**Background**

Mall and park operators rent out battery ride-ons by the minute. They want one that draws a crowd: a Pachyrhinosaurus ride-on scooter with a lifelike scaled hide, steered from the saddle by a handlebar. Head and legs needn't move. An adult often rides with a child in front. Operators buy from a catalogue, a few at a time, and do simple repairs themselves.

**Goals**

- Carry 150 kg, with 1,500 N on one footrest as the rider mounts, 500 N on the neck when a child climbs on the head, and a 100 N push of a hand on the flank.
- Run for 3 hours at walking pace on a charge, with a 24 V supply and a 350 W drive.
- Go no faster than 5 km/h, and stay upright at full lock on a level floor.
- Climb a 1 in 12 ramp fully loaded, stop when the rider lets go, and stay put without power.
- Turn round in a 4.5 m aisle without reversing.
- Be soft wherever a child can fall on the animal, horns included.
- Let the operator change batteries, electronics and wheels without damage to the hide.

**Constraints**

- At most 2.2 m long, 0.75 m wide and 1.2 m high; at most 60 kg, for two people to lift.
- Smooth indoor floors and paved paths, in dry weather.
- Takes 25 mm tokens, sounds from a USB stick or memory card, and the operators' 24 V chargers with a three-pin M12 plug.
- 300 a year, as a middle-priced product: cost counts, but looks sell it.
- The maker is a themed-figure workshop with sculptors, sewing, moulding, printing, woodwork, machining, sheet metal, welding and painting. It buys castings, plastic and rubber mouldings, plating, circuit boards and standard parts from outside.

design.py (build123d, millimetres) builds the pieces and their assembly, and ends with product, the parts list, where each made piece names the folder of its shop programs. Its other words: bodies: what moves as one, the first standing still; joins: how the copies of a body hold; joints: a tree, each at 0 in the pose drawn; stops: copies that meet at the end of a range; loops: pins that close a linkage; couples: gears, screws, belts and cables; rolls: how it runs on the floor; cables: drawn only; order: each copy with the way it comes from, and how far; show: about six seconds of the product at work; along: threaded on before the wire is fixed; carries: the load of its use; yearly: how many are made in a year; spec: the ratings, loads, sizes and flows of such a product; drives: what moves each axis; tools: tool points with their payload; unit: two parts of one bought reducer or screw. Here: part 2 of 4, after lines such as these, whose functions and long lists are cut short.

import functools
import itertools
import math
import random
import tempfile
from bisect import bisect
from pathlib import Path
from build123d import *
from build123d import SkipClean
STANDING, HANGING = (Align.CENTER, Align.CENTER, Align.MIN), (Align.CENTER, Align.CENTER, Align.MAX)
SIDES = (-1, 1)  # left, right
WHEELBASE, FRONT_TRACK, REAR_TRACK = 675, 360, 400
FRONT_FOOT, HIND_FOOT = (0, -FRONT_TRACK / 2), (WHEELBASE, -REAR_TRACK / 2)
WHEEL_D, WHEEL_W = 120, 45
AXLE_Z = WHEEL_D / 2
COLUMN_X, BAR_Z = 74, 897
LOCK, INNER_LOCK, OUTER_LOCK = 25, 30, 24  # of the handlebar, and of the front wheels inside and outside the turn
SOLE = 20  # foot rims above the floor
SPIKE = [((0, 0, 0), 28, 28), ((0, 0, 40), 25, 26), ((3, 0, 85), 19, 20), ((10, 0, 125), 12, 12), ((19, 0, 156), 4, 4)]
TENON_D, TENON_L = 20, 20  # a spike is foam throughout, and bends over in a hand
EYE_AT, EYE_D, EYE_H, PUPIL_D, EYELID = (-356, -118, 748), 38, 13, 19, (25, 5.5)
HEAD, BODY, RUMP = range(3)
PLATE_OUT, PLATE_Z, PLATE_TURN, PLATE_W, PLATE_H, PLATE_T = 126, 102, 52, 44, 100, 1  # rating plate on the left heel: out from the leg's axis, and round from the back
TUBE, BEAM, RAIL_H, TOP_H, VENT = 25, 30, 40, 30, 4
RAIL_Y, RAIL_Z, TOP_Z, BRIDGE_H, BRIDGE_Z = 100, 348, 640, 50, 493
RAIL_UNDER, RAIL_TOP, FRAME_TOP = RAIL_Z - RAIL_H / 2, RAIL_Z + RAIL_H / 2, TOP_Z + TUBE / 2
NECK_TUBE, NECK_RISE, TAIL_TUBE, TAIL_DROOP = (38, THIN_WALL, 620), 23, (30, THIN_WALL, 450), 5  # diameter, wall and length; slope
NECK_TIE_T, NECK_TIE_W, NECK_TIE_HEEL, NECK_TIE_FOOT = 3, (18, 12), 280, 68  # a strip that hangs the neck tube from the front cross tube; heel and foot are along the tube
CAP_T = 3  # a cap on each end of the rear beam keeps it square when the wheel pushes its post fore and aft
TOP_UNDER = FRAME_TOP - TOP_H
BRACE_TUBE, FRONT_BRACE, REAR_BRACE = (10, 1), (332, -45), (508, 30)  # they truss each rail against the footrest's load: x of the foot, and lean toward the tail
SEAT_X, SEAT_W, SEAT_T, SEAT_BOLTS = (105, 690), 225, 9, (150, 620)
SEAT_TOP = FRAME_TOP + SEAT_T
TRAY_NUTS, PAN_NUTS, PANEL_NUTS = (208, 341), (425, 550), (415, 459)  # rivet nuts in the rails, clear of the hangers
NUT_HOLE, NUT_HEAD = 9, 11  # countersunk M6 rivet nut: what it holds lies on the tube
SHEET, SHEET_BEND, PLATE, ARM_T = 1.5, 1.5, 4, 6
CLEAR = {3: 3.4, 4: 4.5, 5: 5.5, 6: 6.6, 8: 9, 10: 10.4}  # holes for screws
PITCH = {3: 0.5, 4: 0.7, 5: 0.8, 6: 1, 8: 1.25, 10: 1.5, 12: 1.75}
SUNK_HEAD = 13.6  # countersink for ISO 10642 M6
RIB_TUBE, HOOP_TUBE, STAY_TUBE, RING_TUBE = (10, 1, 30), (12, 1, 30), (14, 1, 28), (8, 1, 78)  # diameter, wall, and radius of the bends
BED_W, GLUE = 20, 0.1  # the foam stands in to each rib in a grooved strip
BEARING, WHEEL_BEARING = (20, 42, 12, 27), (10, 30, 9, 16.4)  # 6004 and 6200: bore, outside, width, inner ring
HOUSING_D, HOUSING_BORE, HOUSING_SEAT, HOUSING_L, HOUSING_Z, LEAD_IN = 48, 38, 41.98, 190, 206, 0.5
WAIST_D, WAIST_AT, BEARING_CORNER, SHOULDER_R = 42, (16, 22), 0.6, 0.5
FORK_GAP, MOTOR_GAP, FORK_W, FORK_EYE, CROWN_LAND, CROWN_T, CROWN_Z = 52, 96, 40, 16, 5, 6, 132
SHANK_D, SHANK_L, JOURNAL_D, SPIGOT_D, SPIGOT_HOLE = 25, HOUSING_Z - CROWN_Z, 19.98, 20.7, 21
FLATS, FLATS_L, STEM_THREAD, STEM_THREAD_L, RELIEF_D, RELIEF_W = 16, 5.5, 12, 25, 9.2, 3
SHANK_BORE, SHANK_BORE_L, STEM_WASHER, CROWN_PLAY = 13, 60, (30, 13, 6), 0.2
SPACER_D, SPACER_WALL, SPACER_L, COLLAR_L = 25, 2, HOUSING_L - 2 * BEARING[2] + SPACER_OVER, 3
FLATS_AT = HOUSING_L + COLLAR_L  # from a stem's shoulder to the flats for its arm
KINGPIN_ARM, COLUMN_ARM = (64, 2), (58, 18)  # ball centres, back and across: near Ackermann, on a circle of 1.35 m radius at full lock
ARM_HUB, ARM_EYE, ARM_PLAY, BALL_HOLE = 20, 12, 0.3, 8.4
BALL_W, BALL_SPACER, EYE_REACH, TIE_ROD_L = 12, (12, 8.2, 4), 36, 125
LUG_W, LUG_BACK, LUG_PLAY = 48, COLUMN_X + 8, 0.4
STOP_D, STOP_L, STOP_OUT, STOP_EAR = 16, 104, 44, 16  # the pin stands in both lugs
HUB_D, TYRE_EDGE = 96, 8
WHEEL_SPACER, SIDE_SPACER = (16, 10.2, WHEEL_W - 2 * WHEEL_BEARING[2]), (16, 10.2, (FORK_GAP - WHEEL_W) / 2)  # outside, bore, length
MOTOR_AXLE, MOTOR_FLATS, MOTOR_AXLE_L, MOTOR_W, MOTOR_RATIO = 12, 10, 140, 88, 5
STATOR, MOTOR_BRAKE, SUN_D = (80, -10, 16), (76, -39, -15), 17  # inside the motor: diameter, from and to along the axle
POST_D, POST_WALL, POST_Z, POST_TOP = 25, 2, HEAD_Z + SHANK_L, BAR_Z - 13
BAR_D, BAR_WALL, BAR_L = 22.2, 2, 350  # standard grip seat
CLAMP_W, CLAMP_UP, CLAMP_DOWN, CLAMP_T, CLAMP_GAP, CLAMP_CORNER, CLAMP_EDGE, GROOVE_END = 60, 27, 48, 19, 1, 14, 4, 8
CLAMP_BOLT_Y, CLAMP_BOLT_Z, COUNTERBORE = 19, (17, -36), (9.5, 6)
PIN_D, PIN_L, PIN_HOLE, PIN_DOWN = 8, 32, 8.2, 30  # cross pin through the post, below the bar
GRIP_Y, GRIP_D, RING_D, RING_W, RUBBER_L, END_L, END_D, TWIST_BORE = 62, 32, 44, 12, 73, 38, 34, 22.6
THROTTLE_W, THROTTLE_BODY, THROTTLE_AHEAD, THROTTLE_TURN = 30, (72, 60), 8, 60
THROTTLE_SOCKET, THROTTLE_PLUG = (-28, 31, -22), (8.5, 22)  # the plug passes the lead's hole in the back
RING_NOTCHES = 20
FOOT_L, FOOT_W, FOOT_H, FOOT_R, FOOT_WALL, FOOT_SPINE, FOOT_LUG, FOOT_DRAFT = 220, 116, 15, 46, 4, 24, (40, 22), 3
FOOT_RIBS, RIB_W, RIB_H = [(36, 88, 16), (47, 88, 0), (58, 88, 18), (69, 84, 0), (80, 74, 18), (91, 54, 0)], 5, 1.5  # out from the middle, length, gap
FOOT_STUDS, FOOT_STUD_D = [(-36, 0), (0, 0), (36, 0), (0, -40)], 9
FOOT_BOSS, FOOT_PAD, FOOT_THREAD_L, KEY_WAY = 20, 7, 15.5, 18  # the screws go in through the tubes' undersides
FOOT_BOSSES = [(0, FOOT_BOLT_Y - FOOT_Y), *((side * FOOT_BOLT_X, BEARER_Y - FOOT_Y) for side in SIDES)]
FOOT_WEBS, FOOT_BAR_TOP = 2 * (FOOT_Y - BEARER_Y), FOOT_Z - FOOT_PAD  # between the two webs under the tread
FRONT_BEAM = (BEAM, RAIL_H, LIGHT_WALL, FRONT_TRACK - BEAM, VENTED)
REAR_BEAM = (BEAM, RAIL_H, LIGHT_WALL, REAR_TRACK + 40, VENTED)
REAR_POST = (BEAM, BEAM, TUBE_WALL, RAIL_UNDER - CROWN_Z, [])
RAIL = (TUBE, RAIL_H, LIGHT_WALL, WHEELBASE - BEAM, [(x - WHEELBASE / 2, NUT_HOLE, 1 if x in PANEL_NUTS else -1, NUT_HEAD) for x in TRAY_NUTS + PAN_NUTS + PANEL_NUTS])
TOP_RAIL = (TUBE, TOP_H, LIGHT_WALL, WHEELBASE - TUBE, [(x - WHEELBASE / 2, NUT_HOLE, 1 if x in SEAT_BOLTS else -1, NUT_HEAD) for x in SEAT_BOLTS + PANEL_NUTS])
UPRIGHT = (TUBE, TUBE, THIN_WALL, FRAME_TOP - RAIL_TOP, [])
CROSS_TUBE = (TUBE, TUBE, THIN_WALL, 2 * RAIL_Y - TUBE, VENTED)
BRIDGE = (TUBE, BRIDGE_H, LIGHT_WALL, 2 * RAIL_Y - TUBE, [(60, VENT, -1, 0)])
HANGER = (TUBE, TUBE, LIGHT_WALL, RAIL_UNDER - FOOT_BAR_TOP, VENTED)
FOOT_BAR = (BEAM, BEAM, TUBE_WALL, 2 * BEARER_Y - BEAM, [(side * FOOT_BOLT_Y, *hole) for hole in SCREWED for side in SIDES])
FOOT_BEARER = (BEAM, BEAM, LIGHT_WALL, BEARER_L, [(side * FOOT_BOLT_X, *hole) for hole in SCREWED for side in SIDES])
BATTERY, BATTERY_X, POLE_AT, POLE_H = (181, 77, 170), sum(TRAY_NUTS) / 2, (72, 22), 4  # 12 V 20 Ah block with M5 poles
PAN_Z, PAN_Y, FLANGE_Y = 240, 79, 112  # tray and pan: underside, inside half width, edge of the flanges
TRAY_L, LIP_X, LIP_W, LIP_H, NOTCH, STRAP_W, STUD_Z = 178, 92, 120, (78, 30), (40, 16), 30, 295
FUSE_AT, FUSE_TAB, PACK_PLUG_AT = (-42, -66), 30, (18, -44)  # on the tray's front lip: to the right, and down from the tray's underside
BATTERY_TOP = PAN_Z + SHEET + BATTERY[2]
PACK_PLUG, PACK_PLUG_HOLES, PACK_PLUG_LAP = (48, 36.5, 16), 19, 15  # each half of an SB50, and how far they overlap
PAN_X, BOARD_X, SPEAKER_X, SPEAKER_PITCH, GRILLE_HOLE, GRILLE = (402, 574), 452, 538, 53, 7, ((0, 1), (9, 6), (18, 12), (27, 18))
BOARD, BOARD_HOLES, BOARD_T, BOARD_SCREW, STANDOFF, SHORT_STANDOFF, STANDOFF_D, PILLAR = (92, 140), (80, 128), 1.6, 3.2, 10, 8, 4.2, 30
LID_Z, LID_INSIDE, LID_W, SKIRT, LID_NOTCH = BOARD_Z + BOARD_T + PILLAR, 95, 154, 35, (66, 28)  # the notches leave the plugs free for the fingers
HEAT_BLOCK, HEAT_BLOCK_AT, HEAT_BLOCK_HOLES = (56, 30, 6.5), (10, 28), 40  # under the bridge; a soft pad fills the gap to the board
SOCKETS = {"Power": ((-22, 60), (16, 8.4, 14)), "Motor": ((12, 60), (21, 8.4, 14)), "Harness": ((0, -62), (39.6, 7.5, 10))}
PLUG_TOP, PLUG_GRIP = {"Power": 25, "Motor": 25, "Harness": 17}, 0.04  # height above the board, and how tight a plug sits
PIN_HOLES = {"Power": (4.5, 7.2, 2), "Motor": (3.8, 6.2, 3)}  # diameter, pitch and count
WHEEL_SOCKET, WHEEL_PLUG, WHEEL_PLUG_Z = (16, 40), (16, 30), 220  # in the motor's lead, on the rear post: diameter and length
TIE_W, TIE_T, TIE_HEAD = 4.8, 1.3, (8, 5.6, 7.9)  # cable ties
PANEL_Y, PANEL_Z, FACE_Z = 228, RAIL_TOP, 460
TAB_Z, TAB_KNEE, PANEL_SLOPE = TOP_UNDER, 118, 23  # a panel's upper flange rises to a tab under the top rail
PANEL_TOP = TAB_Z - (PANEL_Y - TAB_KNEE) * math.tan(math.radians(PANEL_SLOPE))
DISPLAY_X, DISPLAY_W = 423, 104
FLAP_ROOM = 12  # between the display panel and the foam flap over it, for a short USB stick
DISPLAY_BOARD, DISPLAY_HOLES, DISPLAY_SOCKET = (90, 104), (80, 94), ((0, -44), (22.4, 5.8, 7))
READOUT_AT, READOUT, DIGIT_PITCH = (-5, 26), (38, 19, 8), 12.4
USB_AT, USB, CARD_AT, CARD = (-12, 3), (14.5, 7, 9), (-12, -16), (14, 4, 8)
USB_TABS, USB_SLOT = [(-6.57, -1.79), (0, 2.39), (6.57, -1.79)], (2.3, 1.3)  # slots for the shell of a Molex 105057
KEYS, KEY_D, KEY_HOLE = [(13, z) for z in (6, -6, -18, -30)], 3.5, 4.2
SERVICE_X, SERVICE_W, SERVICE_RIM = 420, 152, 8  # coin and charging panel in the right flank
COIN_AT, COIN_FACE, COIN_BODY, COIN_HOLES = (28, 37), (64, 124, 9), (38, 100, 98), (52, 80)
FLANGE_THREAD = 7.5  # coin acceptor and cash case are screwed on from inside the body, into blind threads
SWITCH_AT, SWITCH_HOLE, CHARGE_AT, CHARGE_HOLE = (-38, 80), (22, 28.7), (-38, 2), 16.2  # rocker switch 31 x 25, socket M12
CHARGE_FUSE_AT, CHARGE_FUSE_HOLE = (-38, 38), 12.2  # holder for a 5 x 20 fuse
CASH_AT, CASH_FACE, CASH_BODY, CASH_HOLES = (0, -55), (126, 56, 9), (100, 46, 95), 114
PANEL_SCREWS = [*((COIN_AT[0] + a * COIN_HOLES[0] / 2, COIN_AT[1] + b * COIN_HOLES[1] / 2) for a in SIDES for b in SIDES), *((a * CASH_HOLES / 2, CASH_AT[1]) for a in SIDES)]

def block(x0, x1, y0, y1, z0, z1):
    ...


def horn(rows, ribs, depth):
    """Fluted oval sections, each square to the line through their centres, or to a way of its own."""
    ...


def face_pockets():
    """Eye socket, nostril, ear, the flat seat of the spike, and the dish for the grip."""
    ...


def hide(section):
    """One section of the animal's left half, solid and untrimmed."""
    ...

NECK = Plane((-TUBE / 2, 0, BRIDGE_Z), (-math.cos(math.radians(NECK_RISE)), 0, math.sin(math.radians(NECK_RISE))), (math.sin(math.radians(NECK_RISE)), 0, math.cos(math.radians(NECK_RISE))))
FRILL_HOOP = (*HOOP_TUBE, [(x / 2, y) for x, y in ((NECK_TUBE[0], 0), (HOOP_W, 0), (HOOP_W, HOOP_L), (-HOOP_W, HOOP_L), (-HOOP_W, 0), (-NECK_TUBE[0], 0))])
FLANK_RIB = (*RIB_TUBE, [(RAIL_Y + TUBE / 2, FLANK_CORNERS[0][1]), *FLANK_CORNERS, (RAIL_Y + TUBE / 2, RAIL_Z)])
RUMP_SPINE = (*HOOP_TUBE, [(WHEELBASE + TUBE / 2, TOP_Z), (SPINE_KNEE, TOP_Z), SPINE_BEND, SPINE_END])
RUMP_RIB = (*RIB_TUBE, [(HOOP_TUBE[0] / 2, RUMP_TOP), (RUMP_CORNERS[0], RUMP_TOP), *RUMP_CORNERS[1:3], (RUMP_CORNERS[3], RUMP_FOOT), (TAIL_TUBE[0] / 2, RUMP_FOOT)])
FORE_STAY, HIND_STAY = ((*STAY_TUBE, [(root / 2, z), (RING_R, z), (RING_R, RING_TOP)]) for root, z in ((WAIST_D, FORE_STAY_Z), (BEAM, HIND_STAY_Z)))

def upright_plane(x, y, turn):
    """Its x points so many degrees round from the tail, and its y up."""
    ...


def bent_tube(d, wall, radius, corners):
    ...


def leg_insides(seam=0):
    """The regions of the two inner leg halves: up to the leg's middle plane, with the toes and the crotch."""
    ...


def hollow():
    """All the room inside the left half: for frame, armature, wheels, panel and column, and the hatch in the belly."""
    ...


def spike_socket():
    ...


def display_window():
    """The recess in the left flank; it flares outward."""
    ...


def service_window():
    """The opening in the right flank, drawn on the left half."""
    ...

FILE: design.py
PLATE_SEAT = Plane(upright_plane(*HIND_FOOT, -PLATE_TURN) * Location((PLATE_OUT, PLATE_Z), (0, 90, 0)))


def plate_seat():
    """The scales are flattened under the rating plate."""
    return PLATE_SEAT.location * block(-PLATE_W / 2 - 2, PLATE_W / 2 + 2, -PLATE_H / 2 - 2, PLATE_H / 2 + 2, 0, 12)


def pockets(section, side):
    """What is sunk into a section from outside, drawn on the left half."""
    return face_pockets() if section == HEAD else [] if section == BODY else [display_window(), plate_seat()] if side < 0 else [service_window()]


@functools.cache
def waste():
    """The hollow, the glue lines round the inner legs, and all that lies past the middle plane and under the soles."""
    seams = [wide.cut(leg) for wide, leg in zip(leg_insides(GLUE), leg_insides())]
    return hollow().fuse(block(-1000, 1500, 0, 500, -200, 1300), block(-950, 1450, -450, 450, -150, SOLE), *seams, spike_socket())


@functools.cache
def foam(section, side=-1):
    """A section as it is moulded, and the inner leg that is parted from it. Only the rump differs from side to side."""
    with SkipClean():
        return hide(section).cut(*waste().solids(), *pockets(section, side)).solids().sort_by(SortBy.VOLUME, reverse=True)


def make_left_head():
    return foam(HEAD)[0]


def make_right_head():
    return make_left_head().mirror(Plane.XZ)


def make_left_body():
    return foam(BODY)[0]


def make_right_body():
    return make_left_body().mirror(Plane.XZ)


def make_left_rump():
    return foam(RUMP)[0]


def make_right_rump():
    return foam(RUMP, side=1)[0].mirror(Plane.XZ)


def make_left_foreleg():
    return foam(BODY)[1]


def make_right_foreleg():
    return make_left_foreleg().mirror(Plane.XZ)


def make_left_hind_leg():
    return foam(RUMP)[1]


def make_right_hind_leg():
    return make_left_hind_leg().mirror(Plane.XZ)


def make_spike():
    with BuildPart() as spike:
        add(Solid.make_loft([Wire.make_polygon(section) for section in horn(SPIKE, 12, 0.05)]))
        Cylinder(TENON_D / 2, TENON_L, align=HANGING)
    return spike.part


def make_display_flap():
    """The piece of flank that closes the window over the display panel."""
    with BuildPart() as flap:
        add(hide(RUMP), clean=False)
        add(display_window(), clean=False, mode=Mode.INTERSECT)
        add(block(0, WHEELBASE, -PANEL_Y - FLAP_ROOM, 0, 0, SEAT_TOP), clean=False, mode=Mode.SUBTRACT)
    return flap.solid()


def make_rating_plate():
    with BuildPart() as plate:
        with BuildSketch():
            RectangleRounded(PLATE_W, PLATE_H, 3)
        extrude(amount=PLATE_T)
    return plate.part


# ---- Frame

def square_tube(width, height, wall, length, holes):
    """Along x, about the origin."""
    with BuildPart() as tube:
        with BuildSketch(Plane.YZ):
            RectangleRounded(width, height, 2 * wall)
            RectangleRounded(width - 2 * wall, height - 2 * wall, wall, mode=Mode.SUBTRACT)
        extrude(amount=length / 2, both=True)
        for x, d, side, sink in holes:
            with Locations(Location((x, 0, side * height / 2), (180 * (side < 0), 0, 0))):
                if sink:
                    CounterSinkHole(d / 2, sink / 2, height / 2, counter_sink_angle=90)
                else:
                    Hole(d / 2, height / 2)
    return tube.part


def sleeve(outside, bore, length):
    with BuildPart() as ring:
        with BuildSketch():
            Circle(outside / 2)
            Circle(bore / 2, mode=Mode.SUBTRACT)
        extrude(amount=length)
    return ring.part


def support(d, wall, length, mitre):
    """A round tube along x, mitred to sit on an upright face."""
    with BuildPart() as tube:
        with BuildSketch(Plane.YZ.offset(length)):
            Circle(d / 2)
            Circle(d / 2 - wall, mode=Mode.SUBTRACT)
        extrude(amount=-length - d)
        split(bisect_by=Plane.YZ.rotated((0, mitre, 0)))
    return tube.part


def brace(lean):
    """A round tube along x, mitred to sit between a rail and the top rail."""
    d, wall = BRACE_TUBE
    length = (TOP_UNDER - RAIL_TOP) / math.cos(math.radians(lean))
    with BuildPart() as tube:
        add(support(d, wall, length + d, -lean))
        split(bisect_by=Plane(Location((length, 0, 0), (0, 90 - lean, 0))), keep=Keep.BOTTOM)
    return tube.part


def make_front_brace():
    return brace(FRONT_BRACE[1])


def make_rear_brace():
    return brace(REAR_BRACE[1])


def make_front_beam():
    with BuildPart() as beam:
        add(square_tube(*FRONT_BEAM))
        with GridLocations(FRONT_TRACK, 0, 2, 1):  # notched to the two housings
            Hole(WAIST_D / 2)
    return beam.part


def make_rear_beam():
    return square_tube(*REAR_BEAM)


def make_beam_cap():
    width, height, wall = REAR_BEAM[:3]
    with BuildPart() as cap:
        with BuildSketch():
            RectangleRounded(width, height, 2 * wall)
        extrude(amount=CAP_T)
    return cap.part


def make_rear_post():
    return square_tube(*REAR_POST)


def make_rail():
    return square_tube(*RAIL)


def make_top_rail():
    return square_tube(*TOP_RAIL)


def make_upright():
    return square_tube(*UPRIGHT)


def make_cross_tube():
    return square_tube(*CROSS_TUBE)


def make_bridge():
    return square_tube(*BRIDGE)


def make_hanger():
    return square_tube(*HANGER)


def make_foot_bar():
    return square_tube(*FOOT_BAR)


def make_foot_bearer():
    return square_tube(*FOOT_BEARER)


def make_neck_tube():
    return support(*NECK_TUBE, NECK_RISE)


def make_tail_tube():
    return support(*TAIL_TUBE, -TAIL_DROOP)


def make_neck_tie():
    """x runs forward from the cross tube's face, and y up from its middle."""
    heel, toe = (NECK.from_local_coords((along, 0, NECK_TUBE[0] / 2)) - (-TUBE / 2, 0, TOP_Z) for along in (NECK_TIE_HEEL, NECK_TIE_HEEL + NECK_TIE_FOOT))
    root, waist = (w / 2 for w in NECK_TIE_W)
    with BuildPart() as tie:
        with BuildSketch():
            Polygon((0, -root), (-heel.X - 30, -waist), (-heel.X, heel.Z), (-toe.X, toe.Z), (-toe.X, toe.Z + NECK_TIE_T), (-heel.X - 30, waist), (0, root), align=None)
        extrude(amount=NECK_TIE_T)
    return tie.part


def make_flank_rib():
    return bent_tube(*FLANK_RIB)


def make_rump_spine():
    return bent_tube(*RUMP_SPINE)


def make_rump_rib():
    return bent_tube(*RUMP_RIB)


def make_frill_hoop():
    return bent_tube(*FRILL_HOOP)


def make_fore_stay():
    return bent_tube(*FORE_STAY)


def make_hind_stay():
    return bent_tube(*HIND_STAY)


def make_foot_ring():
    d, wall, radius = RING_TUBE
    with BuildPart() as ring:
        with BuildSketch(Plane.XZ):
            with Locations((radius, 0)):
                Circle(d / 2)
                Circle(d / 2 - wall, mode=Mode.SUBTRACT)
        revolve(axis=Axis.Z)
    return ring.part


def make_head_lug():
    """The column's housing lies in the notch at its end."""
    with BuildPart() as lug:
        with BuildSketch():
            Rectangle(LUG_BACK, LUG_W, align=(Align.MAX, Align.CENTER))
            Circle(WAIST_D / 2, mode=Mode.SUBTRACT)
            with Locations((-STOP_OUT, 0)):
                Circle((STOP_D + LUG_PLAY) / 2, mode=Mode.SUBTRACT)
        extrude(amount=PLATE)
    return lug.part


def make_stop_pin():
    with BuildPart() as pin:
        Cylinder(STOP_D / 2, STOP_L, align=STANDING)
    return pin.part


def make_seat_board():
    with BuildPart() as board:
        Box(SEAT_X[1] - SEAT_X[0], SEAT_W, SEAT_T, align=(Align.MIN, Align.CENTER, Align.MAX))
        with Locations(*[(x - SEAT_X[0], side * RAIL_Y) for x in SEAT_BOLTS for side in SIDES]):
            CounterSinkHole(CLEAR[6] / 2, SUNK_HEAD / 2, counter_sink_angle=90)
    return board.part


# ---- Steering and wheels

def turned(outline):
    """An outline of radius and height, turned about z."""
    with BuildPart() as piece:
        with BuildSketch(Plane.XZ):
            Polygon(*outline, align=None)
        revolve(axis=Axis.Z)
    return piece.part


def flatted(d, flats):
    with BuildSketch() as shape:
        Circle(d / 2)
        Rectangle(flats, d, mode=Mode.INTERSECT)
    return shape.sketch


def make_bearing_housing():
    """It is welded by its thin waist, clear of the seats in its thick ends."""
    seat, bore, deep = HOUSING_SEAT / 2, HOUSING_BORE / 2, BEARING[2]
    half = [(bore, deep), (seat, deep), (seat, LEAD_IN), (seat + LEAD_IN, 0), (HOUSING_D / 2, 0), (HOUSING_D / 2, WAIST_AT[0]), (WAIST_D / 2, WAIST_AT[1])]
    return turned(half + [(r, HOUSING_L - z) for r, z in half[::-1]])


def make_stem():
    """z = 0 is the shoulder under the first bearing. The flats for the arm and those on the spigot lie in line, and clock the fork or the post."""
    spigot, shank, journal, thread, relief = (d / 2 for d in (SPIGOT_D, SHANK_D, JOURNAL_D, STEM_THREAD, RELIEF_D))
    foot, neck, tip = -SHANK_L - PLATE, FLATS_AT + FLATS_L, FLATS_AT + FLATS_L + STEM_THREAD_L
    bore, floor = SHANK_BORE / 2, foot + SHANK_BORE_L
    with BuildPart() as stem:
        add(turned([(0, floor + bore * math.tan(math.radians(20))), (bore, floor), (bore, foot), (spigot - LEAD_IN, foot), (spigot, foot + LEAD_IN), (spigot, -SHANK_L), (shank, -SHANK_L), (shank, 0), (journal, 0),
                    (journal, neck - LEAD_IN), (journal - LEAD_IN, neck), (relief, neck), (relief, neck + RELIEF_W), (thread, neck + RELIEF_W),
                    (thread, tip - thread + relief), (relief, tip), (0, tip)]))
        fillet(stem.edges().filter_by(GeomType.CIRCLE).filter_by_position(Axis.Z, 0, 0).sort_by(SortBy.RADIUS)[0], SHOULDER_R)
        with Locations(*[(side * (FLATS + SHANK_D) / 2, 0, z) for side in SIDES for z in (FLATS_AT - LEAD_IN, -SHANK_L - ARM_T - 1)]):
            Box(SHANK_D, SHANK_D, ARM_T + 1, align=STANDING, mode=Mode.SUBTRACT)
    return stem.part


def make_bearing_spacer():
    return sleeve(SPACER_D, SPACER_D - 2 * SPACER_WALL, SPACER_L)


def make_collar():
    return sleeve(SPACER_D, SPACER_D - 2 * SPACER_WALL, COLLAR_L)


def make_ball_spacer():
    return sleeve(*BALL_SPACER)


def make_wheel_spacer():
    return sleeve(*WHEEL_SPACER)


def make_side_spacer():
    return sleeve(*SIDE_SPACER)


def lever(ball):
    """From the hub out to a ball's bolt."""
    reach = math.hypot(*ball)
    lean = math.acos((ARM_HUB - ARM_EYE) / reach)
    with BuildSketch() as arm:
        with Locations(Rotation(0, 0, math.degrees(math.atan2(ball[1], ball[0])))):
            Circle(ARM_HUB)
            Polygon(*[(x + r * math.cos(lean), side * r * math.sin(lean)) for x, r, side in ((0, ARM_HUB, -1), (reach, ARM_EYE, -1), (reach, ARM_EYE, 1), (0, ARM_HUB, 1))], align=None)
        with Locations(ball):
            Circle(ARM_EYE)
    return arm.sketch


def steering_arm(balls, ears=()):
    with BuildPart() as arm:
        with BuildSketch():
            add([lever(ball) for ball in balls])
            for side in ears:  # each ear meets the stop pin at full lock
                with Locations(Rotation(0, 0, 180 + side * LOCK) * Pos(0, side * (STOP_D + STOP_EAR) / 2)):
                    with Locations((STOP_OUT / 2 + 4, 0)):
                        RectangleRounded(STOP_OUT + 8, STOP_EAR, 3)
            add(flatted(BEARING[0] + ARM_PLAY, FLATS + ARM_PLAY), mode=Mode.SUBTRACT)
            with Locations(*balls):
                Circle(BALL_HOLE / 2, mode=Mode.SUBTRACT)
        extrude(amount=ARM_T)
    return arm.part


def make_kingpin_arm():
    return steering_arm([KINGPIN_ARM])


def make_column_arm():
    return steering_arm([(COLUMN_ARM[0], side * COLUMN_ARM[1]) for side in SIDES], SIDES)


def crown(gap):
    with BuildPart() as plate:
        with BuildSketch():
            RectangleRounded(FORK_W, gap + 2 * (PLATE + CROWN_LAND), 3)
            add(flatted(SPIGOT_HOLE, FLATS + CROWN_PLAY), mode=Mode.SUBTRACT)
        extrude(amount=CROWN_T)
    return plate.part


def make_fork_crown():
    return crown(FORK_GAP)


def make_motor_crown():
    return crown(MOTOR_GAP)


def cheek(axle_seat):
    """The origin is on the axle, and y is up. The slot lets the wheel drop out inside the leg."""
    top = CROWN_Z - CROWN_T - AXLE_Z
    with BuildPart() as plate:
        with BuildSketch() as outline:
            Polygon((-FORK_EYE, -FORK_EYE), (FORK_EYE, -FORK_EYE), (FORK_W / 2, top), (-FORK_W / 2, top), align=None)
            fillet(outline.vertices().group_by(Axis.Y)[0], 8)
            add(axle_seat, mode=Mode.SUBTRACT)
            Rectangle(CLEAR[10], FORK_W, align=(Align.CENTER, Align.MAX), mode=Mode.SUBTRACT)
        extrude(amount=PLATE)
    return plate.part


def make_fork_cheek():
    return cheek(Circle(CLEAR[10] / 2))


def make_motor_cheek():
    return cheek(flatted(MOTOR_AXLE + CLEAR[10] - MOTOR_FLATS, CLEAR[10]))  # takes the flats of an M12 scooter axle


# ---- Handlebar and footrests

def make_post():
    with BuildPart() as post:
        add(sleeve(POST_D, POST_D - 2 * POST_WALL, POST_TOP - POST_Z))
        with Locations(Plane.YZ.shift_origin((0, 0, BAR_Z - PIN_DOWN - POST_Z))):
            Hole(PIN_HOLE / 2)
    return post.part


def make_handlebar():
    return sleeve(BAR_D, BAR_D - 2 * BAR_WALL, BAR_L)


def make_clamp_half():
    """The bar runs along x and the post down y. Each half has two screws of its own, and threads for the other's two."""
    with BuildPart(mode=Mode.PRIVATE) as groove:
        with Locations(Rotation(90, 0, 0)):
            Cylinder(POST_D / 2, CLAMP_DOWN + 1, align=STANDING)
        fillet(groove.edges().filter_by(GeomType.CIRCLE).sort_by(Axis.Y)[-1], GROOVE_END)
    top = CLAMP_GAP / 2 + CLAMP_T
    with BuildPart() as half:
        with BuildSketch(Plane.XY.offset(CLAMP_GAP / 2)):
            with Locations((0, (CLAMP_UP - CLAMP_DOWN) / 2)):
                RectangleRounded(CLAMP_W, CLAMP_UP + CLAMP_DOWN, CLAMP_CORNER)
        extrude(amount=CLAMP_T)
        fillet(half.edges().group_by(Axis.Z)[-1], CLAMP_EDGE)
        Cylinder(BAR_D / 2, 2 * CLAMP_W, rotation=(0, 90, 0), mode=Mode.SUBTRACT)
        add(groove.part, mode=Mode.SUBTRACT)
        with Locations(*[(-CLAMP_BOLT_Y, z, top) for z in CLAMP_BOLT_Z]):
            CounterBoreHole(CLEAR[5] / 2, COUNTERBORE[0] / 2, COUNTERBORE[1])
        with Locations(*[(CLAMP_BOLT_Y, z, top) for z in CLAMP_BOLT_Z]):
            Hole(5 / 2)  # M5
        with Locations((0, -PIN_DOWN)):
            Cylinder(PIN_HOLE / 2, PIN_L + 1, mode=Mode.SUBTRACT)
    return half.part


def footrest_casting():
    """A ribbed tray upside down, with three bosses under it; +y is outward."""
    with BuildPart() as rest:
        with BuildSketch():
            RectangleRounded(FOOT_L, FOOT_W, FOOT_R)
        extrude(amount=FOOT_H + RIB_H, taper=FOOT_DRAFT)
        fillet(rest.edges().group_by(Axis.Z)[-1], 2)
        with BuildSketch(Plane.XY.offset(FOOT_H)):  # the tread lies inside a rim
            RectangleRounded(FOOT_L - 3 * RIB_W, FOOT_W - 3 * RIB_W, FOOT_R - 1.5 * RIB_W)
        extrude(amount=RIB_H + 0.5, taper=-20, mode=Mode.SUBTRACT)
        with BuildSketch(Plane.XY.offset(FOOT_H)):
            for x, length, gap in FOOT_RIBS:
                with GridLocations(2 * x, (length + gap) / 2, 2, 2 if gap else 1):
                    SlotOverall((length - gap) / 2 if gap else length, RIB_W, rotation=90)
            with Locations(*FOOT_STUDS):
                Circle(FOOT_STUD_D / 2)
        extrude(amount=RIB_H, taper=20)
        with BuildSketch():
            RectangleRounded(FOOT_L - 2 * FOOT_WALL, FOOT_W - 2 * FOOT_WALL, FOOT_R - FOOT_WALL)
            Rectangle(FOOT_SPINE, FOOT_W, mode=Mode.SUBTRACT)
            with GridLocations(0, FOOT_WEBS, 1, 2):
                Rectangle(FOOT_L, FOOT_WALL, mode=Mode.SUBTRACT)
            with Locations(*FOOT_BOSSES[1:]):
                Circle(FOOT_SPINE / 2, mode=Mode.SUBTRACT)
            fillet(vertices().filter_by(lambda v: abs(v.X) < FOOT_SPINE or abs(abs(abs(v.Y) - FOOT_WEBS / 2) - FOOT_WALL / 2) < 0.01), 4)
        extrude(amount=FOOT_H - FOOT_WALL, taper=FOOT_DRAFT, mode=Mode.SUBTRACT)
        fillet(rest.edges(Select.LAST).group_by(Axis.Z)[-1], 2)
        with BuildSketch():
            with Locations((0, -(FOOT_W + FOOT_LUG[1] - FOOT_WALL) / 2)):
                RectangleRounded(FOOT_LUG[0], FOOT_LUG[1] + FOOT_WALL - 1, 3)
        extrude(amount=FOOT_H + RIB_H, taper=FOOT_DRAFT)
        with BuildSketch():
            with Locations(*FOOT_BOSSES):
                Circle(FOOT_BOSS / 2)
        extrude(amount=-FOOT_PAD, taper=FOOT_DRAFT)
        fillet(rest.edges(Select.LAST).group_by(Axis.Z)[-1], 1.5)
    return rest.part


def tapped_hole(d, depth):
    """Blind, upward from z = 0. The drill goes on past the thread."""
    core, floor = round(d - PITCH[d] + 0.01, 1) / 2, depth + 1.5 * PITCH[d]
    return turned([(0, 0), (d / 2, 0), (d / 2, depth), (core, depth), (core, floor), (0, floor + 0.6 * core)])


def make_footrest():
    with BuildPart() as rest:
        add(footrest_casting())
        with Locations(*[(*boss, -FOOT_PAD) for boss in FOOT_BOSSES]):
            add(tapped_hole(8, FOOT_THREAD_L), mode=Mode.SUBTRACT)
    return rest.part



def bent_section(line):
    """A strip of sheet, bent along a centre line."""
    line = [Vector(p) for p in line]
    ways = [(b - a).normalized() for a, b in itertools.pairwise(line)]
    lefts = [Vector(-way.Y, way.X) * SHEET / 2 for way in ways]
    mitres = [lefts[0], *((a + b) / (1 + a.dot(b) / a.dot(a)) for a, b in itertools.pairwise(lefts)), lefts[-1]]
    with BuildSketch() as section:
        Polygon(*[p - m for p, m in zip(line, mitres)], *[p + m for p, m in zip(line, mitres)][::-1], align=None)
        for corner, mitre, before, after in zip(line[1:], mitres[1:], ways, ways[1:]):
            for side in SIDES:
                fillet(section.vertices().sort_by_distance(corner + mitre * side)[0], SHEET_BEND + SHEET * (side * before.cross(after).Z < 0))
    return section.sketch


def hat(length, middle, nuts):
    """A trough that hangs under the two rails by its flanges. The origin is the middle of its underside."""
    wall, floor, flange = PAN_Y + SHEET / 2, SHEET / 2, RAIL_UNDER - PAN_Z - SHEET / 2
    with BuildPart() as trough:
        with BuildSketch(Plane.YZ):
            add(bent_section([(-FLANGE_Y, flange), (-wall, flange), (-wall, floor), (wall, floor), (wall, flange), (FLANGE_Y, flange)]))
        extrude(amount=length / 2, both=True)
        with Locations(*[(x - middle, side * RAIL_Y) for x in nuts for side in SIDES]):
            Hole(CLEAR[6] / 2 + 0.2)
    return trough.part


FRONT_LIP = Plane((-LIP_X, 0, 0), (0, 1, 0), (-1, 0, 0))


def make_battery_tray():
    """Its tall front lip carries the fuse and the pack's socket."""
    lip = LIP_X + SHEET / 2
    with BuildPart() as tray:
        add(hat(TRAY_L, BATTERY_X, TRAY_NUTS))
        with BuildSketch(Plane.XZ):
            add(bent_section([(-lip, LIP_H[0]), (-lip, SHEET / 2), (lip, SHEET / 2), (lip, LIP_H[1])]))
        extrude(amount=LIP_W / 2, both=True)
        with BuildSketch(Plane.XZ):  # way for the strap, and its studs
            with Locations((0, RAIL_UNDER - PAN_Z)):
                RectangleRounded(NOTCH[0], 2 * NOTCH[1], 3)
            with Locations((0, STUD_Z - PAN_Z)):
                Circle(5 / 2)
        extrude(amount=FLANGE_Y + 1, both=True, mode=Mode.SUBTRACT)
        with BuildSketch(FRONT_LIP):
            with Locations(FUSE_AT):
                Circle(5 / 2)
            with Locations(PACK_PLUG_AT), GridLocations(0, PACK_PLUG_HOLES, 1, 2):
                Circle(3 / 2)
        extrude(amount=SHEET, mode=Mode.SUBTRACT)
    return tray.part


def make_battery_strap():
    """z = 0 lies on the batteries. Open slots slide down over the tray's studs."""
    leg, stud = PAN_Y + 1.5 * SHEET, STUD_Z - BATTERY_TOP
    with BuildPart() as strap:
        with BuildSketch(Plane.YZ):
            add(bent_section([(-leg, stud - 10), (-leg, SHEET / 2), (leg, SHEET / 2), (leg, stud - 10)]))
        extrude(amount=STRAP_W / 2, both=True)
        with BuildSketch(Plane.XZ):
            with Locations((0, stud - 10)):
                SlotCenterToCenter(26, CLEAR[5], rotation=90)
        extrude(amount=FLANGE_Y, both=True, mode=Mode.SUBTRACT)
    return strap.part


def make_controller_pan():
    middle = sum(PAN_X) / 2
    with BuildPart() as pan:
        add(hat(PAN_X[1] - PAN_X[0], middle, PAN_NUTS))
        with BuildSketch():
            for x, pitch in ((BOARD_X, BOARD_HOLES), (SPEAKER_X, (SPEAKER_PITCH, SPEAKER_PITCH))):
                with Locations((x - middle, 0)), GridLocations(*pitch, 2, 2):
                    Circle(STANDOFF_D / 2)
            for radius, count in GRILLE:
                with Locations((SPEAKER_X - middle, 0)), PolarLocations(radius, count):
                    Circle(GRILLE_HOLE / 2)
            with Locations((BOARD_X - middle, 0)), Locations(HEAT_BLOCK_AT), GridLocations(HEAT_BLOCK_HOLES, 0, 2, 1):
                Circle(CLEAR[3] / 2)
        extrude(amount=SHEET, mode=Mode.SUBTRACT)
    return pan.part

def make_controller_lid():
    skirt = (LID_INSIDE + SHEET) / 2
    with BuildPart() as lid:
        with BuildSketch(Plane.XZ):
            add(bent_section([(-skirt, -SKIRT), (-skirt, SHEET / 2), (skirt, SHEET / 2), (skirt, -SKIRT)]))
        extrude(amount=LID_W / 2, both=True)
        with BuildSketch():
            with GridLocations(*BOARD_HOLES, 2, 2):
                Circle(CLEAR[3] / 2)
            with GridLocations(0, LID_W, 1, 2):
                RectangleRounded(LID_NOTCH[0], 2 * LID_NOTCH[1], 4)
        extrude(amount=SHEET, mode=Mode.SUBTRACT)
    return lid.part


def make_heat_block():
    with BuildPart() as sink:
        Box(*HEAT_BLOCK, align=STANDING)
        with GridLocations(HEAT_BLOCK_HOLES, 0, 2, 1):
            Hole(3 / 2)  # M3
    return sink.part


def make_gap_pad():
    with BuildPart() as pad:
        Box(*HEAT_BLOCK[:2], STANDOFF - SHEET - HEAT_BLOCK[2], align=STANDING)
    return pad.part


def bare_board(size, holes, pin_holes):
    with BuildPart() as board:
        with BuildSketch():
            Rectangle(*size)
            with GridLocations(*holes, 2, 2):
                Circle(BOARD_SCREW / 2, mode=Mode.SUBTRACT)
            add(pin_holes, mode=Mode.SUBTRACT)
        extrude(amount=BOARD_T)
    return board.part


def make_controller_board():
    with BuildSketch() as pins:
        for name, (d, pitch, count) in PIN_HOLES.items():
            with Locations(SOCKETS[name][0]), GridLocations(pitch, 0, count, 1):
                Circle(d / 2)
    return bare_board(BOARD, BOARD_HOLES, pins.sketch)


def make_display_board():
    with BuildSketch() as tabs:
        with Locations(USB_AT), Locations(*USB_TABS):
            SlotOverall(*USB_SLOT, rotation=90)
    return bare_board(DISPLAY_BOARD, DISPLAY_HOLES, tabs.sketch)


DISPLAY_FACE, SERVICE_FACE = Plane((DISPLAY_X, -PANEL_Y, FACE_Z), (1, 0, 0), (0, -1, 0)), Plane((SERVICE_X, PANEL_Y, FACE_Z), (-1, 0, 0), (0, 1, 0))


def flank_panel(face, width, openings):
    """A channel whose foot is screwed on the rail, and its tab under the top rail. Its outer face is z = 0."""
    foot, tab = PANEL_Z - FACE_Z + SHEET / 2, TAB_Z - FACE_Z - SHEET / 2
    edge, knee = RAIL_Y - PANEL_Y - TUBE / 2, TAB_KNEE - PANEL_Y - SHEET / 2
    with BuildPart() as panel:
        with BuildSketch(Plane.YZ):
            add(bent_section([(tab, edge), (tab, knee), (tab + PANEL_TOP - TAB_Z, -SHEET / 2), (foot, -SHEET / 2), (foot, edge)]))
        extrude(amount=width / 2, both=True)
        extrude(openings, amount=-SHEET, mode=Mode.SUBTRACT)
        with Locations(*[Location(((x - face.origin.X) * face.x_dir.X, y, RAIL_Y - PANEL_Y), (90, 0, 0)) for x in PANEL_NUTS for y in (foot, tab)]):
            Cylinder(CLEAR[6] / 2 + 0.2, 2 * SHEET, mode=Mode.SUBTRACT)
    return panel.part


def make_display_panel():
    with BuildSketch() as openings:
        for place, (long, wide, _) in ((READOUT_AT, READOUT), (USB_AT, USB), (CARD_AT, CARD)):
            with Locations(place):
                Rectangle(long + 0.8, wide + 0.8)
        with Locations(*KEYS):
            Circle(KEY_HOLE / 2)
        with GridLocations(*DISPLAY_HOLES, 2, 2):
            Circle(STANDOFF_D / 2)
    return flank_panel(DISPLAY_FACE, DISPLAY_W, openings.sketch)


def make_service_panel():
    with BuildSketch() as openings:
        for place, (long, wide, _) in ((COIN_AT, COIN_BODY), (CASH_AT, CASH_BODY)):
            with Locations(place):
                Rectangle(long + 1, wide + 1)
        with Locations(SWITCH_AT):
            Rectangle(*SWITCH_HOLE)
        for place, d in ((CHARGE_AT, CHARGE_HOLE), (CHARGE_FUSE_AT, CHARGE_FUSE_HOLE)):
            with Locations(place):
                Circle(d / 2)
        with Locations(*PANEL_SCREWS):
            Circle(CLEAR[4] / 2)
    return flank_panel(SERVICE_FACE, SERVICE_W, openings.sketch)



HEXAGON = {3: 5.5, 5: 8, 8: 13, 10: 16, 12: 18}  # across flats
BOLT_HEAD, LOCK_NUT, PLAIN_NUT = {8: 5.3, 10: 6.4}, {3: (2.4, 4), 5: (4.7, 6.2), 8: (6.8, 9.2), 10: (8.4, 11.4), 12: (10.8, 14.4)}, {8: 4}
ROUND_HEAD, WASHER = {3: (5.6, 2.4), 4: (7.6, 2.2), 5: (9.5, 2.75), 6: (10.5, 3.3)}, {8: (16, 8.4, 1.6), 10: (20, 10.5, 2), 12: (24, 13, 2.5)}
SPRING_WASHER, LUG_T = (9.2, 5.1, 1.2), 0.8


def hexagon(flats, height, bore=0):
    with BuildPart() as prism:
        with BuildSketch():
            RegularPolygon(flats / 2, 6, major_radius=False)
            if bore:
                Circle(bore / 2, mode=Mode.SUBTRACT)
        extrude(amount=height)
    return prism.part


def socket_screw(d, length, head):
    with BuildPart() as screw:
        add(turned([(0, -length), (d / 2, -length), *head, (0, head[-1][1])]))
        with Locations((0, 0, head[-1][1] - 0.35 * d)):
            add(hexagon(0.62 * d, d), mode=Mode.SUBTRACT)
    return screw.part


def make_button_screw(d, length):
    across, high = ROUND_HEAD[d]
    return socket_screw(d, length, [(d / 2, 0), (across / 2, 0), (across / 2, 0.3 * high), (0.42 * across, 0.7 * high), (0.26 * across, high)])


def make_cap_screw(d, length):
    return socket_screw(d, length, [(d / 2, 0), (0.85 * d, 0), (0.85 * d, d)])


def make_sunk_screw(d, length):
    return socket_screw(d, length, [(d / 2, -0.62 * d), (1.12 * d, 0)])


def make_bolt(d, length):
    with BuildPart() as bolt:
        add(hexagon(HEXAGON[d], BOLT_HEAD[d]))
        Cylinder(d / 2, length, align=HANGING)
    return bolt.part


def make_lock_nut(d):
    with BuildPart() as nut:
        add(hexagon(HEXAGON[d], LOCK_NUT[d][0], d))
        add(sleeve(0.9 * HEXAGON[d], d, LOCK_NUT[d][1]))
    return nut.part


def make_nut(d):
    return hexagon(HEXAGON[d], PLAIN_NUT[d], d)


def make_washer(d):
    return sleeve(*WASHER[d])


def make_rod(d, length, align=HANGING):
    with BuildPart() as rod:
        Cylinder(d / 2, length, align=align)
    return rod.part


def make_rivet_nut():
    """Drawn before it is set; its head is flush with z = 0."""
    return turned([(3, -14), (4.45, -14), (4.45, 4.45 - NUT_HEAD / 2), (NUT_HEAD / 2, 0), (3.6, 0), (3.6, -7.5), (3, -7.5)])


def make_pillar():
    with BuildPart() as pillar:
        add(hexagon(5.5, PILLAR))
        Cylinder(1.5, 6, align=HANGING)
        with Locations((0, 0, PILLAR)):
            Hole(1.5, 6)
    return pillar.part


def make_inner_ring(bore, outside, width, ring):
    c = BEARING_CORNER
    return turned([(bore / 2 + c, 0), (ring / 2, 0), (ring / 2, width), (bore / 2 + c, width), (bore / 2, width - c), (bore / 2, c)])


def make_outer_ring(bore, outside, width, ring):
    c = BEARING_CORNER
    return turned([(ring / 2 + 0.05, 0), (outside / 2 - c, 0), (outside / 2, c), (outside / 2, width - c), (outside / 2 - c, width), (ring / 2 + 0.05, width)])


def make_rod_end():
    """M8, female. The ball's bore is z, and the shank points along x."""
    with BuildPart() as end:
        Cylinder(11, 9)
        with BuildSketch(Plane.YZ.offset(EYE_REACH)):
            Circle(6.25)
        extrude(amount=9.5 - EYE_REACH)
        with Locations(Plane.YZ.offset(EYE_REACH - 5)):
            add(hexagon(14, 5))
        with Locations(Plane.YZ.offset(EYE_REACH)):
            Hole(4, 16)
        Sphere(7.97, mode=Mode.SUBTRACT)
    return end.part


def make_rod_end_ball():
    with BuildPart() as ball:
        Sphere(7.94)
        Box(20, 20, BALL_W, mode=Mode.INTERSECT)
        Hole(4)
    return ball.part


def make_tube_plug(width, height, wall):
    with BuildPart() as plug:
        for inset, long in ((0, 4), (wall - PLUG_GRIP / 2, -13)):
            with BuildSketch():
                RectangleRounded(width - 2 * inset, height - 2 * inset, 2 * wall - inset)
            extrude(amount=long)
        Box(width - 2 * wall - 5.6, height - 2 * wall - 5.6, 13, align=HANGING, mode=Mode.SUBTRACT)
    return plug.part


def make_cable_tie(high, wide, leads_high, leads_wide):
    """Drawn closed round a tube along z, and the leads on its +x side."""
    with BuildPart() as tie:
        with BuildSketch():
            for grow, mode in ((TIE_T, Mode.ADD), (0, Mode.SUBTRACT)):
                x, y, tip, leads = high / 2 + grow, wide / 2 + grow, high / 2 + leads_high + grow, leads_wide / 2 + grow
                Polygon((-x, -y), (x, -y), (tip, -leads), (tip, leads), (x, y), (-x, y), align=None, mode=mode)
        extrude(amount=TIE_W / 2, both=True)
        with Locations((0, -wide / 2 - TIE_HEAD[1] / 2)):
            Box(*TIE_HEAD)
    return tie.part


def make_socket_tie():
    """Drawn closed round the rear post, and the wheel socket on its +x side."""
    half, radius = BEAM / 2, WHEEL_SOCKET[0] / 2
    wrap = math.degrees(math.atan2(half, -radius) - math.acos(radius / math.hypot(half, radius)))
    with BuildPart() as tie:
        with BuildSketch():
            for grow, mode in ((TIE_T, Mode.ADD), (0, Mode.SUBTRACT)):
                corner = half + grow
                with BuildLine():
                    bend = CenterArc((half + radius, 0), radius + grow, -wrap, 2 * wrap)
                    Polyline(bend @ 1, (corner, corner), (-corner, corner), (-corner, -corner), (corner, -corner), bend @ 0)
                make_face(mode=mode)
        extrude(amount=TIE_W / 2, both=True)
        with Locations((0, -half - TIE_HEAD[1] / 2)):
            Box(*TIE_HEAD)
    return tie.part



CHARGE_CONTACTS, SWITCH_TABS = [(-1.95, 1.95), (-1.95, -1.95), (1.95, -1.95)], (11, 10)


def make_tyre():
    with BuildPart() as tyre:
        Cylinder(WHEEL_D / 2, WHEEL_W)
        fillet(tyre.edges().filter_by(GeomType.CIRCLE), TYRE_EDGE)
        Hole(HUB_D / 2)
    return tyre.part


def make_wheel_hub():
    seat, side = (WHEEL_BEARING[1] - 0.06) / 2, WHEEL_W / 2
    half = [(seat - 2, side - WHEEL_BEARING[2]), (seat, side - WHEEL_BEARING[2]), (seat, side), (seat + 6, side), (seat + 8, 6), (HUB_D / 2 - 8, 6), (HUB_D / 2 - 6, side), (HUB_D / 2, side)]
    return turned(half + [(r, -z) for r, z in half[::-1]])


def make_motor_stator():
    """Axle with flats, the inner races of the shell's two bearings, a core with twelve wound teeth, and three planets on their fixed carrier."""
    d, low, high = STATOR
    side, planet = MOTOR_W / 2, SUN_D * (MOTOR_RATIO - 1) / 2
    with BuildPart() as stator:
        half = [(0, MOTOR_GAP / 2), (8.5, MOTOR_GAP / 2), (8.5, side), (13.95, side), (13.95, side - 4), (MOTOR_AXLE / 2, side - 4)]
        add(turned(half + [(r, -z) for r, z in half[::-1]]))
        with BuildSketch(Plane.XY.offset(low)):
            Circle(d / 2)
            with PolarLocations(d / 2 - 6, 12):
                Rectangle(16, 5, mode=Mode.SUBTRACT)
        extrude(amount=high - low)
        with BuildSketch(Plane.XY.offset(side - 6)):
            Circle(SUN_D + planet / 2)
        extrude(amount=-4)
        with BuildSketch(Plane.XY.offset(side - 10)):
            with PolarLocations((SUN_D + planet) / 2, 3):
                Circle(planet / 2 - 0.2)
        extrude(amount=-12)
        extrude(flatted(MOTOR_AXLE, MOTOR_FLATS), amount=MOTOR_AXLE_L / 2, both=True)
    return stator.part


def make_motor_rotor():
    """Steel ring with the magnets, between the brake's disc and the sun gear."""
    d, low, high = STATOR
    gap, rim, bore, sun = d / 2 + 0.5, d / 2 + 4.5, MOTOR_AXLE / 2 + 0.05, MOTOR_W / 2 - 11
    return turned([(20, low - 4), (rim, low - 4), (rim, high + 4), (SUN_D / 2, high + 4), (SUN_D / 2, sun), (bore, sun), (bore, high + 2), (gap, high + 2), (gap, low - 2), (20, low - 2)])


def make_motor_brake():
    """Coil, springs and armature, fixed on the axle. The springs grip the rotor whenever the coil has no current."""
    d, low, high = MOTOR_BRAKE
    return turned([(MOTOR_AXLE / 2, low), (d / 2, low), (d / 2, high), (MOTOR_AXLE / 2, high)])


def make_motor_shell():
    """The wheel's hub, with the ring gear inside it."""
    side, rim, gear = MOTOR_W / 2, HUB_D / 2, SUN_D * MOTOR_RATIO / 2
    half = [(rim - 2.5, side - 4), (14, side - 4), (14, side), (19, side), (21, side - 1.5), (rim - 5, side - 1.5), (rim - 4, side), (rim - 1, side), (rim, side - 1)]
    return turned([(rim - 2.5, side - 22), (gear, side - 22), (gear, side - 10), (rim - 2.5, side - 10), *half, *((r, -z) for r, z in half[::-1])])


def make_round_socket(d, length):
    """A moulded cable socket with a key; its mouth is z = 0."""
    with BuildPart() as socket:
        Cylinder(d / 2, length, align=HANGING)
        extrude(round_nose(d), amount=-d, mode=Mode.SUBTRACT)
    return socket.part


def round_nose(d, grip=0):
    with BuildSketch() as nose:
        Circle(0.38 * d + grip / 2)
        with Locations((0.38 * d, 0)):
            Rectangle(0.16 * d, 0.16 * d, mode=Mode.SUBTRACT)
    return nose.sketch


def make_round_plug(d, length):
    with BuildPart() as plug:
        add(turned([(0, 0), (d / 2, 0), (d / 2, 0.6 * length), (0.36 * d, length), (0, length)]))
        extrude(round_nose(d, PLUG_GRIP), amount=-d)
    return plug.part


def make_eye():
    with BuildPart() as eye:
        add(eyeball())
        with Locations((0, 0, EYE_H)):
            Hole(PUPIL_D / 2, EYE_H / 2)
    return eye.part


def eyeball():
    with BuildPart() as dome:
        with BuildSketch(Plane.XZ):
            with BuildLine():
                Polyline((0, EYE_H), (0, 0), (EYE_D / 2, 0), (EYE_D / 2, 4))
                TangentArc((0, EYE_H), (EYE_D / 2, 4), tangent=(1, 0))
            make_face()
        revolve(axis=Axis.Z)
    return dome.part


def make_pupil():
    with BuildPart() as pupil:
        add(eyeball())
        with Locations((0, 0, EYE_H)):
            Cylinder(PUPIL_D / 2, EYE_H, mode=Mode.INTERSECT)
    return pupil.part


def make_grip_ring(bore):
    with BuildPart() as ring:
        add(turned([(bore / 2, 0), (RING_D / 2 - 1.5, 0), (RING_D / 2, 1.5), (RING_D / 2, RING_W - 5), (GRIP_D / 2 + 1, RING_W), (bore / 2, RING_W)]))
        with PolarLocations(RING_D / 2, RING_NOTCHES), Locations((0, 0, RING_W)):
            Box(7, 2.5, 12, mode=Mode.SUBTRACT)
    return ring.part


def make_grip_rubber(bore):
    ribs = [(GRIP_D / 2 - groove, RING_W + 8 * k + z) for k in range(1, 9) for groove, z in ((0, 2), (0.8, 3), (0, 4))]
    return turned([(bore / 2, RING_W), (GRIP_D / 2, RING_W), *ribs, (GRIP_D / 2, RING_W + RUBBER_L), (bore / 2, RING_W + RUBBER_L)])


def make_grip_end(bore):
    start, tip, r = RING_W + RUBBER_L, RING_W + RUBBER_L + END_L, END_D / 2
    with BuildPart() as end:
        add(turned([(bore / 2, start), (r, start), (r, tip - 9), (r - 1, tip - 8), (r, tip - 7), (r, tip - 2), (r - 2, tip), (r - 4, tip), (r - 5, tip - 1), (0, tip - 1), (0, tip - 8), (bore / 2, tip - 8)]))
        for place in PolarLocations(r - 2, 6):
            with BuildSketch(Plane(place * Location((0, 0, start + 15), (0, 90, 0)))):
                SlotOverall(21, 8)
            extrude(amount=4, mode=Mode.SUBTRACT)
    return end.part


def make_throttle_housing():
    """Along the bar from the grip's ring inward; x points back, and y down."""
    with BuildPart() as housing:
        with BuildSketch(Plane.XY.offset(-0.2)):
            with Locations((-THROTTLE_AHEAD, 0)):
                RectangleRounded(*THROTTLE_BODY, 20)
        extrude(amount=-THROTTLE_W)
        chamfer(housing.edges().filter_by(Axis.Z, reverse=True), 3)
        Hole(BAR_D / 2)
        with Locations(Location(THROTTLE_SOCKET, (180, 0, 0))):  # socket for the lead
            Cylinder(THROTTLE_PLUG[0] / 2 + 2, 2 * THROTTLE_PLUG[0], align=HANGING)
            Cylinder(THROTTLE_PLUG[0] / 2 + 0.5, THROTTLE_W, align=STANDING, mode=Mode.SUBTRACT)
            Cylinder(THROTTLE_PLUG[0] / 2, THROTTLE_PLUG[0] + 2, align=HANGING, mode=Mode.SUBTRACT)
            add(make_round_socket(THROTTLE_PLUG[0], THROTTLE_PLUG[0] + 2))
    return housing.part


def make_reverse_rocker():
    with BuildPart() as rocker:
        with BuildSketch(Plane.XY.offset(-THROTTLE_W / 2)):
            with Locations((-THROTTLE_AHEAD, -THROTTLE_BODY[1] / 2)):
                Polygon((-12, 0), (-12, -9), (0, -6), (12, -5), (12, 0), align=None)
        extrude(amount=9, both=True)
    return rocker.part


def make_stop_button():
    """A mushroom on the throttle housing's rear face, toward the rider."""
    with BuildPart() as button:
        add(Location((THROTTLE_BODY[0] / 2 - THROTTLE_AHEAD, 0, -THROTTLE_W / 2), (0, 90, 0)) * turned([(0, 0), (7, 0), (7, 3), (9, 3), (9, 8), (7, 10), (0, 10)]))
    return button.part


def make_battery():
    with BuildPart() as battery:
        Box(*BATTERY, align=STANDING)
        fillet(battery.edges().filter_by(Axis.Z), 4)
        chamfer(battery.edges().group_by(Axis.Z)[0], 1.5)
        with Locations(*[(side * POLE_AT[0], POLE_AT[1], BATTERY[2]) for side in SIDES]):
            Hole(6, 12)
    return battery.part


def make_battery_pole():
    return turned([(0, -12), (6, -12), (6, POLE_H), (2.5, POLE_H), (2.5, POLE_H - 12), (0, POLE_H - 12)])


def make_ring_terminal():
    with BuildPart() as terminal:
        with BuildSketch():
            Circle(4.75)
            Rectangle(9, 3.4, align=(Align.MIN, Align.CENTER))
            Circle(2.65, mode=Mode.SUBTRACT)
        extrude(amount=LUG_T)
        with Locations(Location((7.3, 0, 2), (0, 90, 0))):
            add(sleeve(4.9, 2.4, 10.5))
    return terminal.part


def make_pole_boot():
    """A rubber cap that grips the pole, with a hood over the lug."""
    with BuildPart() as boot:
        for grow, top, mode in ((2, 7.5, Mode.ADD), (0, 5.5, Mode.SUBTRACT)):
            with BuildSketch(Plane.XY.offset(-POLE_H)):
                Circle(6 - PLUG_GRIP + grow)
                Rectangle(20, 5.4 + 2 * grow, align=(Align.MIN, Align.CENTER))
            extrude(amount=POLE_H + top, mode=mode)
    return boot.part


def make_fuse_holder():
    with BuildPart() as holder:
        with BuildSketch():
            with Locations((0, 6)):
                SlotOverall(26, 14, rotation=90)
            Circle(CLEAR[5] / 2, mode=Mode.SUBTRACT)
        extrude(amount=2)
        with Locations((0, FUSE_TAB)):
            Box(16, 36, 30, align=STANDING)
        fillet(holder.edges().group_by(Axis.Z)[-1], 3)
    return holder.part


def make_pack_socket():
    """Lies flat on z = 0, with its two screw holes on the y axis and its mouth toward +x."""
    long, wide, high = PACK_PLUG
    with BuildPart() as socket:
        Box(*PACK_PLUG, align=STANDING)
        with Locations((long / 2, 0, high / 2)):
            Box(2 * PACK_PLUG_LAP, wide - 4, high - 4, mode=Mode.SUBTRACT)
        with GridLocations(0, PACK_PLUG_HOLES, 1, 2):
            Hole(3.7 / 2)
    return socket.part


def make_pack_plug():
    long, wide, high = PACK_PLUG
    with BuildPart() as plug:
        with Locations((long / 2, 0, high / 2)):
            Box(2 * PACK_PLUG_LAP, wide - 4 + PLUG_GRIP, high - 4 + PLUG_GRIP)
            Box(long - PACK_PLUG_LAP, wide, high, align=(Align.MIN, Align.CENTER, Align.CENTER))
    return plug.part


def make_socket(long, wide, high):
    """A shrouded header with a key in one corner."""
    with BuildPart() as socket:
        Box(long, wide, high, align=STANDING)
        with Locations((0, 0, 2)):
            add(plug_nose(long, wide, high), mode=Mode.SUBTRACT)
    return socket.part


def plug_nose(long, wide, high):
    with BuildPart() as nose:
        Box(long - 2, wide - 2, high - 2, align=STANDING)
        chamfer(nose.edges().filter_by(Axis.Z).group_by(Axis.X)[0][0], 1.5)
    return nose.part


def make_plug(long, wide, high, top):
    with BuildPart() as plug:
        with Locations((0, 0, 2)):
            add(plug_nose(long + PLUG_GRIP, wide + PLUG_GRIP, high))
        with Locations((0, 0, high)):
            Box(long, wide, top - high, align=STANDING)
    return plug.part


def make_speaker():
    """Basket, magnet and tags. The flange's face is z = 0, and the sound goes down."""
    with BuildPart() as speaker:
        with BuildSketch():
            RectangleRounded(66, 66, 6.5)
            with GridLocations(SPEAKER_PITCH, SPEAKER_PITCH, 2, 2):
                Circle(1.8, mode=Mode.SUBTRACT)
            Circle(29, mode=Mode.SUBTRACT)
        extrude(amount=0.8)
        add(turned([(29, 0), (30, 0), (25.5, 20), (22.5, 20), (22.5, 33.8), (0, 33.8), (0, 19), (24.7, 19)]))
        with Locations((-3, -26, 20), (3, -26, 20)):
            Box(2.4, 8, 0.5)
    return speaker.part


def make_speaker_cone():
    return turned([(0, 11), (9, 15), (24, 0), (26.5, -2), (29, -0.4), (31, -0.4), (31, 0), (28.8, 0), (26.5, -1.5), (24.3, 0.3), (9, 15.5), (0, 11.5)])


def make_readout():
    """Three seven-segment digits."""
    with BuildPart() as readout:
        Box(*READOUT, align=STANDING)
        with BuildSketch(Plane.XY.offset(READOUT[2])):
            with GridLocations(DIGIT_PITCH, 0, 3, 1):
                with GridLocations(0, 6.6, 1, 3):
                    Rectangle(5, 1.3)
                with GridLocations(7, 6.6, 2, 2):
                    Rectangle(1.3, 5)
        extrude(amount=-0.5, mode=Mode.SUBTRACT)
    return readout.part


def make_slot_socket(long, wide, high):
    """An upright USB or memory card socket: a shell, with a tongue along one side."""
    with BuildPart() as socket:
        Box(long, wide, high, align=STANDING)
        with BuildSketch(Plane.XY.offset(high)):
            Rectangle(long - 2, wide - 1.8)
            with Locations((0, wide / 5)):
                Rectangle(long - 3.5, wide / 4, mode=Mode.SUBTRACT)
        extrude(amount=1 - high, mode=Mode.SUBTRACT)
    return socket.part


def make_key():
    with BuildPart() as key:
        Box(6, 6, 3.5, align=STANDING)
        Cylinder(KEY_D / 2, 9.5, align=STANDING)
    return key.part


def make_coin_acceptor():
    with BuildPart() as acceptor:
        with BuildSketch():
            RectangleRounded(*COIN_FACE[:2], 5)
        extrude(amount=COIN_FACE[2])
        with GridLocations(*COIN_HOLES, 2, 2):
            Cylinder(4 / 2, FLANGE_THREAD, align=STANDING, mode=Mode.SUBTRACT)  # M4
        Box(*COIN_BODY, align=HANGING)
        with Locations((8, 28, COIN_FACE[2])):  # return button
            Cylinder(7, 6, align=STANDING)
        for place, size in (((-9, 28, 0), (3, 28, 80)), ((0, -30, 0), (26, 28, 50)), ((0, -50, -60), (4, 60, 30))):  # slot for a 25 mm token, return cup, outlet
            with Locations(place):
                Box(*size, mode=Mode.SUBTRACT)
    return acceptor.part


def make_cash_case():
    long, wide, deep = CASH_BODY
    with BuildPart() as case:
        with BuildSketch():
            RectangleRounded(*CASH_FACE[:2], 4)
        extrude(amount=CASH_FACE[2])
        with GridLocations(CASH_HOLES, 0, 2, 1):
            Cylinder(4 / 2, FLANGE_THREAD, align=STANDING, mode=Mode.SUBTRACT)  # M4
        Box(*CASH_BODY, align=HANGING)
        Box(long - 3, wide - 3, 2 * deep - 3, mode=Mode.SUBTRACT)
        with Locations((COIN_AT[0], wide / 2, -60)):  # under the acceptor's outlet
            Box(16, 6, 44, mode=Mode.SUBTRACT)
    return case.part


def make_cash_drawer():
    long, wide, deep = CASH_BODY[0] - 3.6, CASH_BODY[1] - 3.2, CASH_BODY[2] - 1.5
    with BuildPart() as drawer:
        with Locations((0, 0, CASH_FACE[2])):
            Box(long, wide, deep + CASH_FACE[2], align=HANGING)
        with Locations((0, 1.5, CASH_FACE[2] - 3)):
            Box(long - 3, wide, deep + CASH_FACE[2] - 4.5, align=HANGING, mode=Mode.SUBTRACT)
        with Locations((-25, 6, CASH_FACE[2] + 3)):  # lock and keyway
            Cylinder(9, 21, align=HANGING)
            Box(2.3, 7, 30, mode=Mode.SUBTRACT)
    return drawer.part


def make_main_switch():
    """It snaps into the panel by a springy wedge at each end."""
    with BuildPart() as switch:
        Box(25, 31, 2.2, align=STANDING)
        Box(21.7, 24, 17, align=HANGING)
        Box(21.7, 28.2, 0.8, align=HANGING)
        with BuildSketch(Plane.YZ):
            Polygon((11, -17), (14.1, -17), (14.1, -11), (14.8, -SHEET - 0.6), (14.8, -SHEET), (13.1, -SHEET), (13.1, -15), (11, -15), align=None)
            mirror(about=Plane.YZ)
        extrude(amount=4.8, both=True)
        with BuildSketch(Plane.YZ):
            Polygon((-12, 2), (12, 2), (12, 3), (0, 3.5), (-12, 6), align=None)
        extrude(amount=10, both=True)
        with Locations((0, 0, -17)), GridLocations(*SWITCH_TABS, 2, 2):
            Box(6.3, 0.8, 9, align=HANGING)
    return switch.part
